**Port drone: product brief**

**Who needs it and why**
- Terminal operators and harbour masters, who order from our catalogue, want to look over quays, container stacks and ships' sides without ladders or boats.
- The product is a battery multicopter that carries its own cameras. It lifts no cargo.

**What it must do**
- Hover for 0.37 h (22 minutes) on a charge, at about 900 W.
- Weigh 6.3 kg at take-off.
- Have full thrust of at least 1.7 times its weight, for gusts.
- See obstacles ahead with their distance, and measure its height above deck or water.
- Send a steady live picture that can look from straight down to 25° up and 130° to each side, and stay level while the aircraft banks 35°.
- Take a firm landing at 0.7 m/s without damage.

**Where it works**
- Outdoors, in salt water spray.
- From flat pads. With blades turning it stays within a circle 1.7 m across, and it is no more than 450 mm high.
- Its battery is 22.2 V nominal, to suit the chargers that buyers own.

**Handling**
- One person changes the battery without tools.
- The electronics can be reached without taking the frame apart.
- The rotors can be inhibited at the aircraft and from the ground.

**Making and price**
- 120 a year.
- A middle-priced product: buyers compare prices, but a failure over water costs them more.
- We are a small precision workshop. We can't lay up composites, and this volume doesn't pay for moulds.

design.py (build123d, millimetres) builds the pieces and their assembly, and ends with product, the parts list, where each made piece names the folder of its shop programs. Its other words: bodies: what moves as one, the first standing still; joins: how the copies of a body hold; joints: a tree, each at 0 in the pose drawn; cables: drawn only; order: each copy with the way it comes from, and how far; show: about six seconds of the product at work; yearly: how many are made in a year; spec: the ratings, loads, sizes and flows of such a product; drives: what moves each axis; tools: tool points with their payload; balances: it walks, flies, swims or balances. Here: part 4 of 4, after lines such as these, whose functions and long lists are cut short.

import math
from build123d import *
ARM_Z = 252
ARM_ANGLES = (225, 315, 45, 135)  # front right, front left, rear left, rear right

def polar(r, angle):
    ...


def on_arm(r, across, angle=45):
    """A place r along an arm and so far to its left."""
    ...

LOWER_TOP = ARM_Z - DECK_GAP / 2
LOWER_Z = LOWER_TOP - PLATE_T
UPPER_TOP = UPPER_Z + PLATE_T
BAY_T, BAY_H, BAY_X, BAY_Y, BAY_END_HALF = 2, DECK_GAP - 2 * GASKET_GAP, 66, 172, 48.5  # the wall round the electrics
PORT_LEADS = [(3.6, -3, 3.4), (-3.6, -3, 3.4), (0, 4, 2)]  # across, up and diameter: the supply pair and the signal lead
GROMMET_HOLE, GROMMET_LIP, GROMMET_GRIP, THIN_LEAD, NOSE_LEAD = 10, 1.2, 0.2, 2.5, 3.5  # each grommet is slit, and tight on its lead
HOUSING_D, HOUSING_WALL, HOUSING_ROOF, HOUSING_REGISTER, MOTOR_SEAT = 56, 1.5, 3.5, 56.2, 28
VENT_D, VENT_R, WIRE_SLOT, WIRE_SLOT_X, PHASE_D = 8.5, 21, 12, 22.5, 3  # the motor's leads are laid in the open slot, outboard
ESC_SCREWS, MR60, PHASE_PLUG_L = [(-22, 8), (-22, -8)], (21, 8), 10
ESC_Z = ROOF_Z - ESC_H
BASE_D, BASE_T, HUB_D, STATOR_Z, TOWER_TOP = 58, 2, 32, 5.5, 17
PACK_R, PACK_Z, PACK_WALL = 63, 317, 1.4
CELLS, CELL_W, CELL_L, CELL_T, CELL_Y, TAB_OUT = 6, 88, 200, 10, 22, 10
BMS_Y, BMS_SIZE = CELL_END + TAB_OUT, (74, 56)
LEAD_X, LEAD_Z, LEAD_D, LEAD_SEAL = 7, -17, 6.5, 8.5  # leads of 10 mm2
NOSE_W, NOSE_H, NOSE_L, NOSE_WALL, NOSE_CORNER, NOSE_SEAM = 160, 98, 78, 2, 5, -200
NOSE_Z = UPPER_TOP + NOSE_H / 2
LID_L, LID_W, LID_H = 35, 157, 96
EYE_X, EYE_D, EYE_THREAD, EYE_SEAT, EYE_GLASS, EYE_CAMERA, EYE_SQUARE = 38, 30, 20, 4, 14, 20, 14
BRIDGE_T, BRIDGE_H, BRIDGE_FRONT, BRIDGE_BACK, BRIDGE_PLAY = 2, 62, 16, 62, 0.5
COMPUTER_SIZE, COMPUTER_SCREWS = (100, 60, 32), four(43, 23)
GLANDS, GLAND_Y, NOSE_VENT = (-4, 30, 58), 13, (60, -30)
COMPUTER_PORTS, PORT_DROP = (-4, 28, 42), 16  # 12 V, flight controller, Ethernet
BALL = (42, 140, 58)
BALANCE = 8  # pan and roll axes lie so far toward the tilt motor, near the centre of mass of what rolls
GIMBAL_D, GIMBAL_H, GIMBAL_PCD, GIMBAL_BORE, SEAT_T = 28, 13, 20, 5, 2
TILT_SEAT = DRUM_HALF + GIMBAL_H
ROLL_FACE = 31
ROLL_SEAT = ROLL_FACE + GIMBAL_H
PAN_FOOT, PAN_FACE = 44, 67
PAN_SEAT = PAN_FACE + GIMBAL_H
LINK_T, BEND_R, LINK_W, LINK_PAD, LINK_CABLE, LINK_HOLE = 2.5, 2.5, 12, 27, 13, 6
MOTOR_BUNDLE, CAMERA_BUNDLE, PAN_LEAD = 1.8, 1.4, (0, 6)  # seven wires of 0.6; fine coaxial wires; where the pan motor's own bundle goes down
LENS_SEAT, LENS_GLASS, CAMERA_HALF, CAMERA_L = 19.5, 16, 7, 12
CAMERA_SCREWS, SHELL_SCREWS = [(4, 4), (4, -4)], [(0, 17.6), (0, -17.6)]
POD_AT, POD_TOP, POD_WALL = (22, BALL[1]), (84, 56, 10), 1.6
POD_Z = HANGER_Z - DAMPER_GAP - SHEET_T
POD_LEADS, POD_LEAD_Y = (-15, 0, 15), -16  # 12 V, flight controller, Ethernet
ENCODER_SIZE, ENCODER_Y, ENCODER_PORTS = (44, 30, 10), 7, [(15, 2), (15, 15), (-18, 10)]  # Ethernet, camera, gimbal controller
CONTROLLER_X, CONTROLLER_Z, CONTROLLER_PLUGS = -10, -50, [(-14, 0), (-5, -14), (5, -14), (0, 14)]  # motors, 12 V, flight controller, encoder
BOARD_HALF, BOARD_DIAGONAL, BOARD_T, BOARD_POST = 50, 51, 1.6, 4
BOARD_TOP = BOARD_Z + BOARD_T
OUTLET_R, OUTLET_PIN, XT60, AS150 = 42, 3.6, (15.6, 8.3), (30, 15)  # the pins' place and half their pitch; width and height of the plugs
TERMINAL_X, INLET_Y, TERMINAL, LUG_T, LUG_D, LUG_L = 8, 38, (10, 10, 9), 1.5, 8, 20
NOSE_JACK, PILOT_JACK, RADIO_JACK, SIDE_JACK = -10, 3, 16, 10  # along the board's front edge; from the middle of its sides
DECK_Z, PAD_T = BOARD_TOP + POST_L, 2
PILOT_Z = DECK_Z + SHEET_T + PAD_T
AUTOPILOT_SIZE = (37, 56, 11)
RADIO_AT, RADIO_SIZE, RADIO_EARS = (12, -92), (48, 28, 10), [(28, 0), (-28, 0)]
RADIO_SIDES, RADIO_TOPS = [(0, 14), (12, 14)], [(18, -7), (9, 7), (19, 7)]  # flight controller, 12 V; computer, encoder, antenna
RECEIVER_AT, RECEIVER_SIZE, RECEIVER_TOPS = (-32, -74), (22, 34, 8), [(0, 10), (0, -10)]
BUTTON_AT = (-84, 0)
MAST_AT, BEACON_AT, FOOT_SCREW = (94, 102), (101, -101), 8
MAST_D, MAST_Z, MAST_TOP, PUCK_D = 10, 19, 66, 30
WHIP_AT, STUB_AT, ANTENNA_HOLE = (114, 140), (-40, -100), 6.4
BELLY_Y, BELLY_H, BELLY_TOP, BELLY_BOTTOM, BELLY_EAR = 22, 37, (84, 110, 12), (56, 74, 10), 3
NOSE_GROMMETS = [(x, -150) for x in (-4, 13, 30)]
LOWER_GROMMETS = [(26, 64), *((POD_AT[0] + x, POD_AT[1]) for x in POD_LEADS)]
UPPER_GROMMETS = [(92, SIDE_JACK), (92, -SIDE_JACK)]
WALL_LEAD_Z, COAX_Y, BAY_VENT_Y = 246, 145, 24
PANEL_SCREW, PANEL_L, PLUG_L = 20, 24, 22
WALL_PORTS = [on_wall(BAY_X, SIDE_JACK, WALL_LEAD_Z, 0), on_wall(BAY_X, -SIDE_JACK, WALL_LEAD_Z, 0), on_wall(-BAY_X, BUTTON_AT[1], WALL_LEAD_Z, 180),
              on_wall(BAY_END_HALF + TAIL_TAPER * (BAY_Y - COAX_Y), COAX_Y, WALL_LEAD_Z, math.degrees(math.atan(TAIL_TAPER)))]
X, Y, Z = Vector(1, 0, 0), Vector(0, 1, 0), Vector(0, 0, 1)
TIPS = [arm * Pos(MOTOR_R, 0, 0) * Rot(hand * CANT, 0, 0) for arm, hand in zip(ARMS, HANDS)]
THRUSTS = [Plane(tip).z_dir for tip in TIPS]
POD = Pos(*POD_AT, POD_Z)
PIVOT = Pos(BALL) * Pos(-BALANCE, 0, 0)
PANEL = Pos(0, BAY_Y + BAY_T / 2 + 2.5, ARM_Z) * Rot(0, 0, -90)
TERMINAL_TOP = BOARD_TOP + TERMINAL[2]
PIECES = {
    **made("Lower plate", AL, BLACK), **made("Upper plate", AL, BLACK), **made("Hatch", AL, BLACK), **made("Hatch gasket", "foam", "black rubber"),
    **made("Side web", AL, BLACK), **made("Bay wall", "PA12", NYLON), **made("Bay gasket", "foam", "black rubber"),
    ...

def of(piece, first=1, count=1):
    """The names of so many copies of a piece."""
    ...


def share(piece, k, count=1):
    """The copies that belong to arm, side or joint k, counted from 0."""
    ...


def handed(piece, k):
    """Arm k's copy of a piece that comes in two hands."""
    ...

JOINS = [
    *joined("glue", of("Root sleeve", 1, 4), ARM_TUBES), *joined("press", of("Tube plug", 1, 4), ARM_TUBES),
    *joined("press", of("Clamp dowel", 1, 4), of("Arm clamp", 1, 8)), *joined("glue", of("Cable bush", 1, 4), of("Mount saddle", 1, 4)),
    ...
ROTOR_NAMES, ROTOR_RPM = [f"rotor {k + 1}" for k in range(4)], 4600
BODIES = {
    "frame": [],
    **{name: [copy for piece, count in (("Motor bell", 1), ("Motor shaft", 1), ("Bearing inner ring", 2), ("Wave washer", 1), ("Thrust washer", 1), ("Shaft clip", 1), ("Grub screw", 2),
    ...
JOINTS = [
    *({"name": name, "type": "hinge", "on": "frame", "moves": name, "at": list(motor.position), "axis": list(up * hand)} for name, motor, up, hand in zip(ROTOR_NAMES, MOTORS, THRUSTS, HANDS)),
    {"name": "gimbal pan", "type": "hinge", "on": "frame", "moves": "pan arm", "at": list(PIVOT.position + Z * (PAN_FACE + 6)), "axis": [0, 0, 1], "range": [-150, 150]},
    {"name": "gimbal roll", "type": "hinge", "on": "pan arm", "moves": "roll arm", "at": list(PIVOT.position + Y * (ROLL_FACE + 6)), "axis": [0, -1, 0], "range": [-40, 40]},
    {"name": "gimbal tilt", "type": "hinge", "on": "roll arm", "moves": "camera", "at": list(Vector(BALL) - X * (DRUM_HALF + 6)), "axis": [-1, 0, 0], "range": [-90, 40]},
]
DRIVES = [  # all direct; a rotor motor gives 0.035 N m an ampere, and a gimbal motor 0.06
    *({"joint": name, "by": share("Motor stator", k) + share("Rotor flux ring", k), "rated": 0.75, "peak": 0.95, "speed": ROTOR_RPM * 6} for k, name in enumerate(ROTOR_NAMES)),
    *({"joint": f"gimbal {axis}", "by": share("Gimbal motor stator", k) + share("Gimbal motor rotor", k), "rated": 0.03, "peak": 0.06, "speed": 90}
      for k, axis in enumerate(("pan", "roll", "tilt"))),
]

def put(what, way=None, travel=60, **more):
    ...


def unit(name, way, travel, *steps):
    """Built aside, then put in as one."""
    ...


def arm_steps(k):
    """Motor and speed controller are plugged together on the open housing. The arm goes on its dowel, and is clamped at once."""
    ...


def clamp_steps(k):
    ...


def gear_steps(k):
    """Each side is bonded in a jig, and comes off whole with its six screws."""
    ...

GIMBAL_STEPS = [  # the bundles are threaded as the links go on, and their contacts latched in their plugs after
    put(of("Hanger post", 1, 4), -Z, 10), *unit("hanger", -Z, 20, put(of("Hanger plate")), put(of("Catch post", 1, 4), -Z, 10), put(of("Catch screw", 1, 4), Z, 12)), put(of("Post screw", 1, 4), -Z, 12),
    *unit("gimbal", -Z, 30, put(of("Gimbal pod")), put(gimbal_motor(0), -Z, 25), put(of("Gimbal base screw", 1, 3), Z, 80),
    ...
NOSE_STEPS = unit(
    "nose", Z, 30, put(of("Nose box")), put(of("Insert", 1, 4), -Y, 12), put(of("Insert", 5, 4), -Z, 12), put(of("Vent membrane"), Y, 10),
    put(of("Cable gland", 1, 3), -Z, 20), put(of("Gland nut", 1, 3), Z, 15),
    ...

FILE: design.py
TOP_STEPS = unit(
    "top deck", Z, 30, put(of("Upper plate")), put(of("Clinch nut", 9, 10), Z, 10), put(of("Hatch gasket"), Z, 10), put(of("Grommet", 5, 2), Z, 10), put(of("Arming button"), Z, 20), put(of("Button nut"), -Z, 20),
    put(of("Mast foot"), Z, 10), put(of("Beacon") + of("Beacon dome"), Z, 10), put(of("Foot screw", 1, 4), -Z, 12))
PACK_STEPS = unit(
    "pack", Z, 30, put(of("Pack tub")), put(of("Lead seal", 1, 2), Y, 15), put(of("Vent membrane", 2), Z, 50), put(of("Cell foam"), Z, 50), put(of("Battery cell"), Z, 70),
    *(put(copy, Z, 70) for k in range(1, CELLS) for copy in (of("Tab foam", k), share("Battery cell", k))), put(of("Side foam", 1, 2), Z, 70), put(of("Protection board"), Z, 70),
    put(of("Cable tie", 1, 2), in_place="tied"), put(of("Cell foam", 2), Z, 10), put(of("Cell foam", 3), Z, 10), put(of("Pack gasket"), Z, 10),
    *unit("hood", Z, 50, put(of("Pack hood")), put(of("Insert", 9, 4), -Z, 12)), put(of("Sealing screw", 5, 4), -Z, 50))
WALL_STEPS = unit(
    "bay wall", Z, 45, put(of("Bay wall")), put(of("Bay gasket"), -Z, 10), put(of("Bay gasket", 2), Z, 10), put(of("Bay membrane"), -X, 10),
    put(of("Panel socket"), Y, 30), put(of("Panel screw", 1, 2), Y, 15), *(put(of("Grommet", 7 + k), port.z_dir, 8) for k, port in enumerate(WALL_PORTS)))
ORDER = [
    put(of("Lower plate")), put(of("Long stud", 1, 4) + of("Short stud", 1, 2), -Z, 15), put(of("Long stud", 5, 4) + of("Short stud", 3, 4), Z, 15),
    put(of("Grommet", 1, 4) + of("Nose grommet", 1, 3), Z, 10), *(step for k in range(4) for step in clamp_steps(k)),
    *gear_steps(0), *gear_steps(1), put(of("Spacer", 5, 2), Z, 10), put(of("Plate screw", 11, 2), -Z, 12), *GIMBAL_STEPS,
    *WALL_STEPS, put(of("Nose spacer", 1, 4), Z, 40),
    put(of("Board spacer", 1, 4), Z, 15), *unit("board", Z, 50, put(of("Distribution board")), put(of("Motor socket", 1, 4) + of("Inlet terminal", 1, 2), Z, 15)),
    put(of("Post", 1, 4), Z, 20), put(of("Inlet lug", 1, 2), Z, 20), put(of("Terminal screw", 1, 2), Z, 20), put(of("Autopilot deck"), Z, 20), put(of("Post screw", 5, 4), Z, 20),
    put(of("Foam pad", 1, 3), Z, 20), put(of("Flight controller") + of("Data radio") + of("Control receiver"), Z, 30), put(of("Stud nut", 5, 2), Z, 12),
    put(of("Whip antenna") + of("Stub antenna"), -Z, 15), put(of("Antenna nut", 1, 2), Z, 12),
    *unit("radar", -Z, 20, put(of("Radar housing")), put(of("Radar altimeter"), Z, 40), put(of("Module screw", 5, 2), Z, 40)), put(of("Stud nut", 1, 4), -Z, 15),
    *(step for k in range(4) for step in arm_steps(k)),
    *TOP_STEPS, put(of("Plate screw", 1, 10) + of("Clamp screw", 17, 16), Z, 12),
    put(of("Mast"), Z, 20), put(of("Satellite receiver") + of("Receiver dome"), Z, 20), put(of("Hatch"), Z, 10), put(of("Sealing screw", 9, 10), Z, 15),
    *unit("tray", Z, 20, put(of("Pack tray")), put(of("Tray post", 1, 4), -Z, 10), put(of("Edge guard", 1, 2), X, 8), put(of("Edge guard", 3, 2), -X, 8), put(of("Tray pad"), Z, 10)),
    put(of("Tray screw", 1, 4), Z, 20),
    *NOSE_STEPS, put(of("Nose bolt", 1, 4), -Z, 50), *PACK_STEPS, put(of("Strap", 1, 2), in_place="wound"), put(of("Battery plug"), Y, 15),
    *(put(what, up, 25) for k, up in enumerate(THRUSTS) for what in (handed("Propeller", k), share("Hub cap", k), share("Hub screw", k, 2))),
]


# ================================================================ Cables
def lead(d, colour, *corners, place=Location(), bodies=()):
    """A cable through these corners, each rounded to three diameters or more. bodies: (first corner, body) where it leaves the frame."""
    points = [(place * Pos(*c)).position for c in corners]
    ways = [(b - a).normalized() for a, b in zip(points, points[1:])]
    stations = [(0, points[0], ways[0])]
    for i, (corner, before, after) in enumerate(zip(points[1:], ways, ways[1:]), 1):
        back = 3.1 * d * math.tan(math.radians(before.get_angle(after)) / 2)
        stations += [(i, corner - before * back, before), (i, corner + after * back, after)]
    stations.append((len(points) - 1, points[-1], ways[-1]))
    kept = [s for s, following in zip(stations, stations[1:]) if (s[1] - following[1]).length > 0.3] + stations[-1:]
    body = lambda i: ["frame", *(name for first, name in bodies if i >= first)][-1]
    return {"d": d, "finish": f"{colour} rubber", "through": [[body(i), [round(v, 2) for v in p], [round(v, 3) for v in way]] for i, p, way in kept]}


JACK_Z, PILOT_MID = BOARD_TOP + 3, PILOT_Z + AUTOPILOT_SIZE[2] / 2
JACK, PILOT_SIDE, PILOT_END = BOARD_HALF - 5, AUTOPILOT_SIZE[0] / 2 + 3, AUTOPILOT_SIZE[1] / 2 + 3


def arm_cables(k):
    plug_z, (sx, sy) = BOARD_TOP + XT60[1] / 2 - ARM_Z, (math.copysign(1, v) for v in polar(1, ARM_ANGLES[k]))
    along = lambda r, v, z: (*on_arm(r, v, ARM_ANGLES[k]), ARM_Z + z)
    tip = lambda x, y, z: (TIPS[k] * Pos(x, y, z)).position
    power = [lead(d, colour, along(OUTLET_R + 25.5, v, plug_z), along(74, v, plug_z), along(88, v, z), along(140, v, z), tip(-40, v / 2, -4), tip(-11, v / 2, -4), tip(-11, v / 2, ESC_Z))
             for (v, z, d), colour in zip(PORT_LEADS, ("red", "black"))]
    v, z, d = PORT_LEADS[2]
    signal = lead(d, "white", (sx * PILOT_SIDE, sy * 14, PILOT_MID), (sx * 32, sy * 14, PILOT_MID), along(62, v, PILOT_MID - ARM_Z), along(88, v, z), along(140, v, z),
                  tip(-40, 0, 2), tip(-15.5, 0, 2), tip(-15.5, 0, ESC_Z))
    phase_z = ESC_Z + MR60[1] / 2
    phases = [lead(PHASE_D, colour, (PHASE_PLUG_L, y, phase_z), (VENT_R, y, phase_z), (VENT_R, y, MOTOR_SEAT + STATOR_Z - 2.3), place=TIPS[k])
              for y, colour in ((3.1, "red"), (0, "yellow"), (-3.1, "black"))]
    return [*power, signal, *phases]


def battery_cables():
    tail, lug_z = PANEL.position.Y, TERMINAL_TOP + LUG_D / 2 - 0.2
    return [cable for s, colour in ((1, "red"), (-1, "black")) for cable in (
        lead(LEAD_D, colour, (s * LEAD_X, BMS_Y + 6.6, PACK_Z + LEAD_Z), (s * LEAD_X, tail + 44, PACK_Z + LEAD_Z), (s * LEAD_X, tail + 44, ARM_Z), (s * LEAD_X, tail + PLUG_L, ARM_Z)),
        lead(LEAD_D, colour, (s * LEAD_X, tail - PANEL_L, ARM_Z), (s * LEAD_X, 125, ARM_Z), (s * (TERMINAL_X + 4), 98, ARM_Z + 2), (s * TERMINAL_X, 72, lug_z), (s * TERMINAL_X, INLET_Y + LUG_L, lug_z)))]


def nose_cables():
    gland_y, port = NOSE_SEAM + GLAND_Y, NOSE_SEAM + BRIDGE_BACK - BRIDGE_T - COMPUTER_SIZE[2] - 2

    def loop(k, low, high):
        """From the computer through gland k, down in a drip loop, and up into the bay."""
        x, z = COMPUTER_PORTS[k], NOSE_Z - PORT_DROP
        return [(x, port, z), (x, gland_y, z), (GLANDS[k], gland_y, z - 20), (GLANDS[k], gland_y, low), (*NOSE_GROMMETS[k], low), (*NOSE_GROMMETS[k], high)]

    x, y = RADIO_AT[0] + RADIO_TOPS[0][0], RADIO_AT[1] + RADIO_TOPS[0][1]
    return [
        lead(NOSE_LEAD, "black", *loop(0, 198, 254), (NOSE_JACK, -80, 254), (NOSE_JACK, -66, JACK_Z), (NOSE_JACK, -JACK, JACK_Z)),
        lead(NOSE_LEAD, "black", *loop(1, 206, PILOT_MID), (-4, -70, PILOT_MID), (-4, -PILOT_END, PILOT_MID)),
        lead(NOSE_LEAD, "black", *loop(2, 210, 260), (x, y, 260), (x, y, LOWER_TOP + RADIO_SIZE[2] + 3)),
        *(lead(THIN_LEAD, "black", (x, NOSE_SEAM - LID_L + EYE_CAMERA + 4.6, NOSE_Z), (x, port, NOSE_Z)) for x in (EYE_X, -EYE_X)),
    ]


def bay_cables():
    """The mast's and the beacon's leads each hang in a drip loop before they enter the wall."""
    lane, low, receiver_top = 256, LOWER_TOP + RADIO_SIZE[2] / 2, LOWER_TOP + PAD_T + RECEIVER_SIZE[2] + 3
    telemetry, supply = ((RADIO_AT[0] + x, RADIO_AT[1] + y + 3) for x, y in RADIO_SIDES)
    steering, aerial = ((RECEIVER_AT[0] + x, RECEIVER_AT[1] + y) for x, y in RECEIVER_TOPS)
    coax, coax_port = (RADIO_AT[0] + RADIO_TOPS[2][0], RADIO_AT[1] + RADIO_TOPS[2][1]), WALL_PORTS[3]
    drip = lambda x, y: [(x, y, 282), (x, y, LOWER_TOP + 2.5), (x - 10.5, y, LOWER_TOP + 2.5), (BAY_X + 5, y, WALL_LEAD_Z)]
    return [
        lead(THIN_LEAD, "grey", (PILOT_JACK, 2 - BOARD_HALF, JACK_Z), (PILOT_JACK, -61, JACK_Z), (4, -61, PILOT_MID), (4, -PILOT_END, PILOT_MID)),
        lead(THIN_LEAD, "grey", (*steering, receiver_top), (*steering, PILOT_MID), (-12, -48, PILOT_MID), (-12, -PILOT_END, PILOT_MID)),
        lead(1.5, "black", (*aerial, receiver_top), (*aerial, 254), (*STUB_AT, 254), (*STUB_AT, LOWER_Z + 6)),
        lead(THIN_LEAD, "red", (RADIO_JACK, -JACK, JACK_Z), (RADIO_JACK, -56, JACK_Z), (supply[0], -68, low), (*supply, low)),
        lead(2, "grey", (12, -PILOT_END, PILOT_MID), (12, -50, PILOT_MID), (telemetry[0], -67, low), (*telemetry, low)),
        lead(THIN_LEAD, "black", (*WHIP_AT, LOWER_Z + 6), (*WHIP_AT, 248), (85, COAX_Y + 3, WALL_LEAD_Z), coax_port.offset(14).origin, coax_port.offset(-9).origin, (42, 120, lane), (42, 80, lane),
             (37, 60, lane), (37, -60, lane), (*coax, lane), (*coax, low + 8)),
        lead(THIN_LEAD, "grey", (10, PILOT_END, PILOT_MID), (10, 42, PILOT_MID), (*LOWER_GROMMETS[0], PILOT_MID), (*LOWER_GROMMETS[0], 222), (10, BELLY_Y + 10, 222), (10, BELLY_Y + 10, LOWER_Z + 17.5 - BELLY_H)),
        lead(THIN_LEAD, "black", (MAST_AT[0], MAST_AT[1] - 9, UPPER_TOP + MAST_TOP), (MAST_AT[0], MAST_AT[1] - 9, 282), *drip(*UPPER_GROMMETS[0]), (58, SIDE_JACK, WALL_LEAD_Z), (46, 7, PILOT_MID), (PILOT_SIDE, 7, PILOT_MID)),
        lead(THIN_LEAD, "black", (BEACON_AT[0] - 4, BEACON_AT[1] + 14.4, 278), (92, -50, 282), *drip(*UPPER_GROMMETS[1]), (61, -SIDE_JACK, WALL_LEAD_Z), (54, -SIDE_JACK, JACK_Z), (JACK, -SIDE_JACK, JACK_Z)),
        lead(THIN_LEAD, "grey", (*BUTTON_AT, UPPER_TOP - 11), (*BUTTON_AT, WALL_LEAD_Z), (-58, 0, WALL_LEAD_Z), (-40, 0, PILOT_MID), (-PILOT_SIDE, 0, PILOT_MID)),
    ]


def pod_cables():
    """12 V, control and Ethernet go down to the pod in slack bends, which leave the dampers free."""
    in_pod = lambda x, y, z: (POD_AT[0] + x, POD_AT[1] + y, POD_Z + z)
    plug_z, port_z = CONTROLLER_Z + BOARD_T + 4.5, -ENCODER_SIZE[2] - 3
    _, supply, control, link_plug = ((CONTROLLER_X + x, y) for x, y in CONTROLLER_PLUGS)
    video = (RADIO_AT[0] + RADIO_TOPS[1][0], RADIO_AT[1] + RADIO_TOPS[1][1])

    def down(k, high, low):
        x = POD_LEADS[k]
        return [(*LOWER_GROMMETS[k + 1], high), in_pod(x, 0, 27), in_pod(x, POD_LEAD_Y, 7), in_pod(x, POD_LEAD_Y, low)]

    return [
        lead(THIN_LEAD, "red", (-JACK, SIDE_JACK, JACK_Z), (-59, SIDE_JACK, JACK_Z), (-57, 26, 251), (-38, 42, 254), (-34, 80, 254), (-20, 112, 244), *down(0, 244, -20), in_pod(*supply, -32), in_pod(*supply, plug_z)),
        lead(THIN_LEAD, "grey", (0, PILOT_END, PILOT_MID), (0, 90, PILOT_MID), *down(1, PILOT_MID, -20), in_pod(*control, -32), in_pod(*control, plug_z)),
        lead(THIN_LEAD, "blue", (*video, LOWER_TOP + RADIO_SIZE[2] + 3), (*video, 256), (33, -60, 256), (33, 90, 256), *down(2, 256, -25), in_pod(*ENCODER_PORTS[0], -25), in_pod(*ENCODER_PORTS[0], port_z)),
        lead(2, "grey", in_pod(*link_plug, plug_z), in_pod(*link_plug, -35), in_pod(*ENCODER_PORTS[2], -23), in_pod(*ENCODER_PORTS[2], port_z)),
    ]


def gimbal_cables():
    """The pan motor's bundle stays in the pod. Three more share the hollow shafts, which take their twist: to the roll motor, the tilt motor and the camera."""
    pod = POD.position - PIVOT.position
    plug = pod + Vector(CONTROLLER_X + CONTROLLER_PLUGS[0][0], 0, CONTROLLER_Z + BOARD_T + 4.5)
    port = pod + Vector(*ENCODER_PORTS[1], -ENCODER_SIZE[2] - 3)
    top, rear, front, side, link_face = PAN_FOOT - LINK_CABLE, ROLL_SEAT + LINK_T + 5, ROLL_FACE - 5.7, ROLL_FACE - LINK_CABLE, BALANCE - TILT_SEAT
    over = lambda start, x, y, rise: [(plug.X, start, plug.Z), (plug.X, start, plug.Z + rise), (x, y, plug.Z + rise)]
    through = lambda x, z: [(x, 0.65, top + 2.5), (x, 24, top + 2.5), (x, 36, top), (x, rear, top), (x, rear, z), (0, front, z)]
    loop = [(BALANCE + x, y, z) for x, y, z in ((-8.3, 0, 0), (-8.3, 0, -11.5), (1, 0, -11.5), (1, 15, -10.5), (1, 15, 0), (1, CAMERA_SCREWS[0][0] + CAMERA_L / 2, 0))]  # so that the lid comes off
    return [
        lead(MOTOR_BUNDLE, "black", *over(2.2, *PAN_LEAD, 7), (*PAN_LEAD, PAN_SEAT), place=PIVOT),
        lead(MOTOR_BUNDLE, "black", *over(-2.2, 0, -1.2, 7), (0, -1.2, top + 0.4), (0, 20, top + 0.4), (0, ROLL_SEAT - 1.8, 26), (0, ROLL_SEAT - 1.8, GIMBAL_D / 2), place=PIVOT, bodies=[(3, "pan arm")]),
        lead(MOTOR_BUNDLE, "black", *over(0, -0.9, 0.65, 7), *through(-0.9, -0.9), (link_face + 1.8, front, -0.9), (link_face + 1.8, GIMBAL_D / 2, -0.9), place=PIVOT, bodies=[(3, "pan arm"), (8, "roll arm")]),
        lead(CAMERA_BUNDLE, "black", port, port - Z * 10, (0.9, 0.65, plug.Z + 6), *through(0.9, 0.9), (-6.5, front, 0.9), (-13, side, 0.9), (link_face - 4.3, side, 0.9), (link_face - 4.3, 0, 0), *loop,
             place=PIVOT, bodies=[(3, "pan arm"), (8, "roll arm"), (13, "camera")]),
    ]


def spun(turns):
    return {name: 360 * turns for name in ROTOR_NAMES}


product = {
    "name": "Port quadcopter drone for maritime use",
    "yearly": 120,
    "balances": True,
    "pieces": PIECES,
    "bodies": BODIES,
    "joins": JOINS,
    "joints": JOINTS,
    "drives": DRIVES,
    "tools": [{"on": "Camera window-1", "at": [BALL[0], BALL[1] - LENS_SEAT - 1.5, BALL[2]], "payload_kg": 0}],
    # 22.2 V, 40 to 55 A in hover, 112 A at the drives' peak (4 x 27 A and the converters), 128 A with all four motors at 31 A on a fresh pack:
    #   six cells (125 A), protection board (150 A), 10 mm2 leads, anti-spark plug (the isolator; 150 A), panel socket, M5 terminals and shunt on the distribution board (130 A).
    #   The flight controller reads the shunt, warns, and holds the sum to 125 A, so that the protection board trips on a short only.
    #   Each rotor motor: XT60 outlet, 2.5 mm2 pair through its arm, 40 A speed controller, greased MR60 plug, three phase leads of 1.5 mm2; a signal lead from the flight controller. No brake, no encoder.
    # 12 V, 5 A, from the board's first converter behind its 6.3 A fuse (2.7 A in use, 4.9 A with the gimbal stalled). Each outlet has its own fuse:
    #   computer, which feeds both nose cameras (2 A); data radio (1 A); gimbal controller and video encoder (4 A); beacon (0.5 A).
    #   Gimbal motors and their encoders: gimbal controller, by one bundle each.
    # 5 V, 3 A, from the second converter behind a 2 A fuse of its own: flight controller, and through it satellite receiver, control receiver, radar and arming button.
    # Video: gimbal camera, bundle through the hollow shafts, video encoder (which records, and hands the camera's inertial data to the gimbal controller), Ethernet, data radio.
    #   Nose cameras, computer, Ethernet, data radio, whip antenna.
    # Stop: the arming button and the receiver's kill channel each make the flight controller cut all four speed controllers.
    "cables": [*(cable for k in range(4) for cable in arm_cables(k)), *battery_cables(), *nose_cables(), *bay_cables(), *pod_cables(), *gimbal_cables()],
    "order": ORDER,
    "show": [
        {"move": spun(2), "seconds": 1.2},
        {"move": {**spun(6), "gimbal pan": -80, "gimbal tilt": -30}, "seconds": 1.2, "steady": True},
        {"move": {**spun(11), "gimbal pan": 80, "gimbal roll": 25, "gimbal tilt": 15}, "seconds": 1.5, "steady": True},
        {"move": {**spun(15), "gimbal pan": 0, "gimbal roll": -25, "gimbal tilt": -85}, "seconds": 1.2, "steady": True},
        {"move": {**spun(18), "gimbal roll": 0, "gimbal tilt": 0}, "seconds": 1.2},
    ],
    "spec": {"grams": 6300, "volts": 22.2, "watts": 900, "run_hours": 0.37, "use": "outdoor, salt water spray", "rpm": ROTOR_RPM,
             "loads": [{"on": copy, "newtons": 34, "way": list(up)} for copy, up in zip(of("Motor base", 1, 4), THRUSTS)]},
}
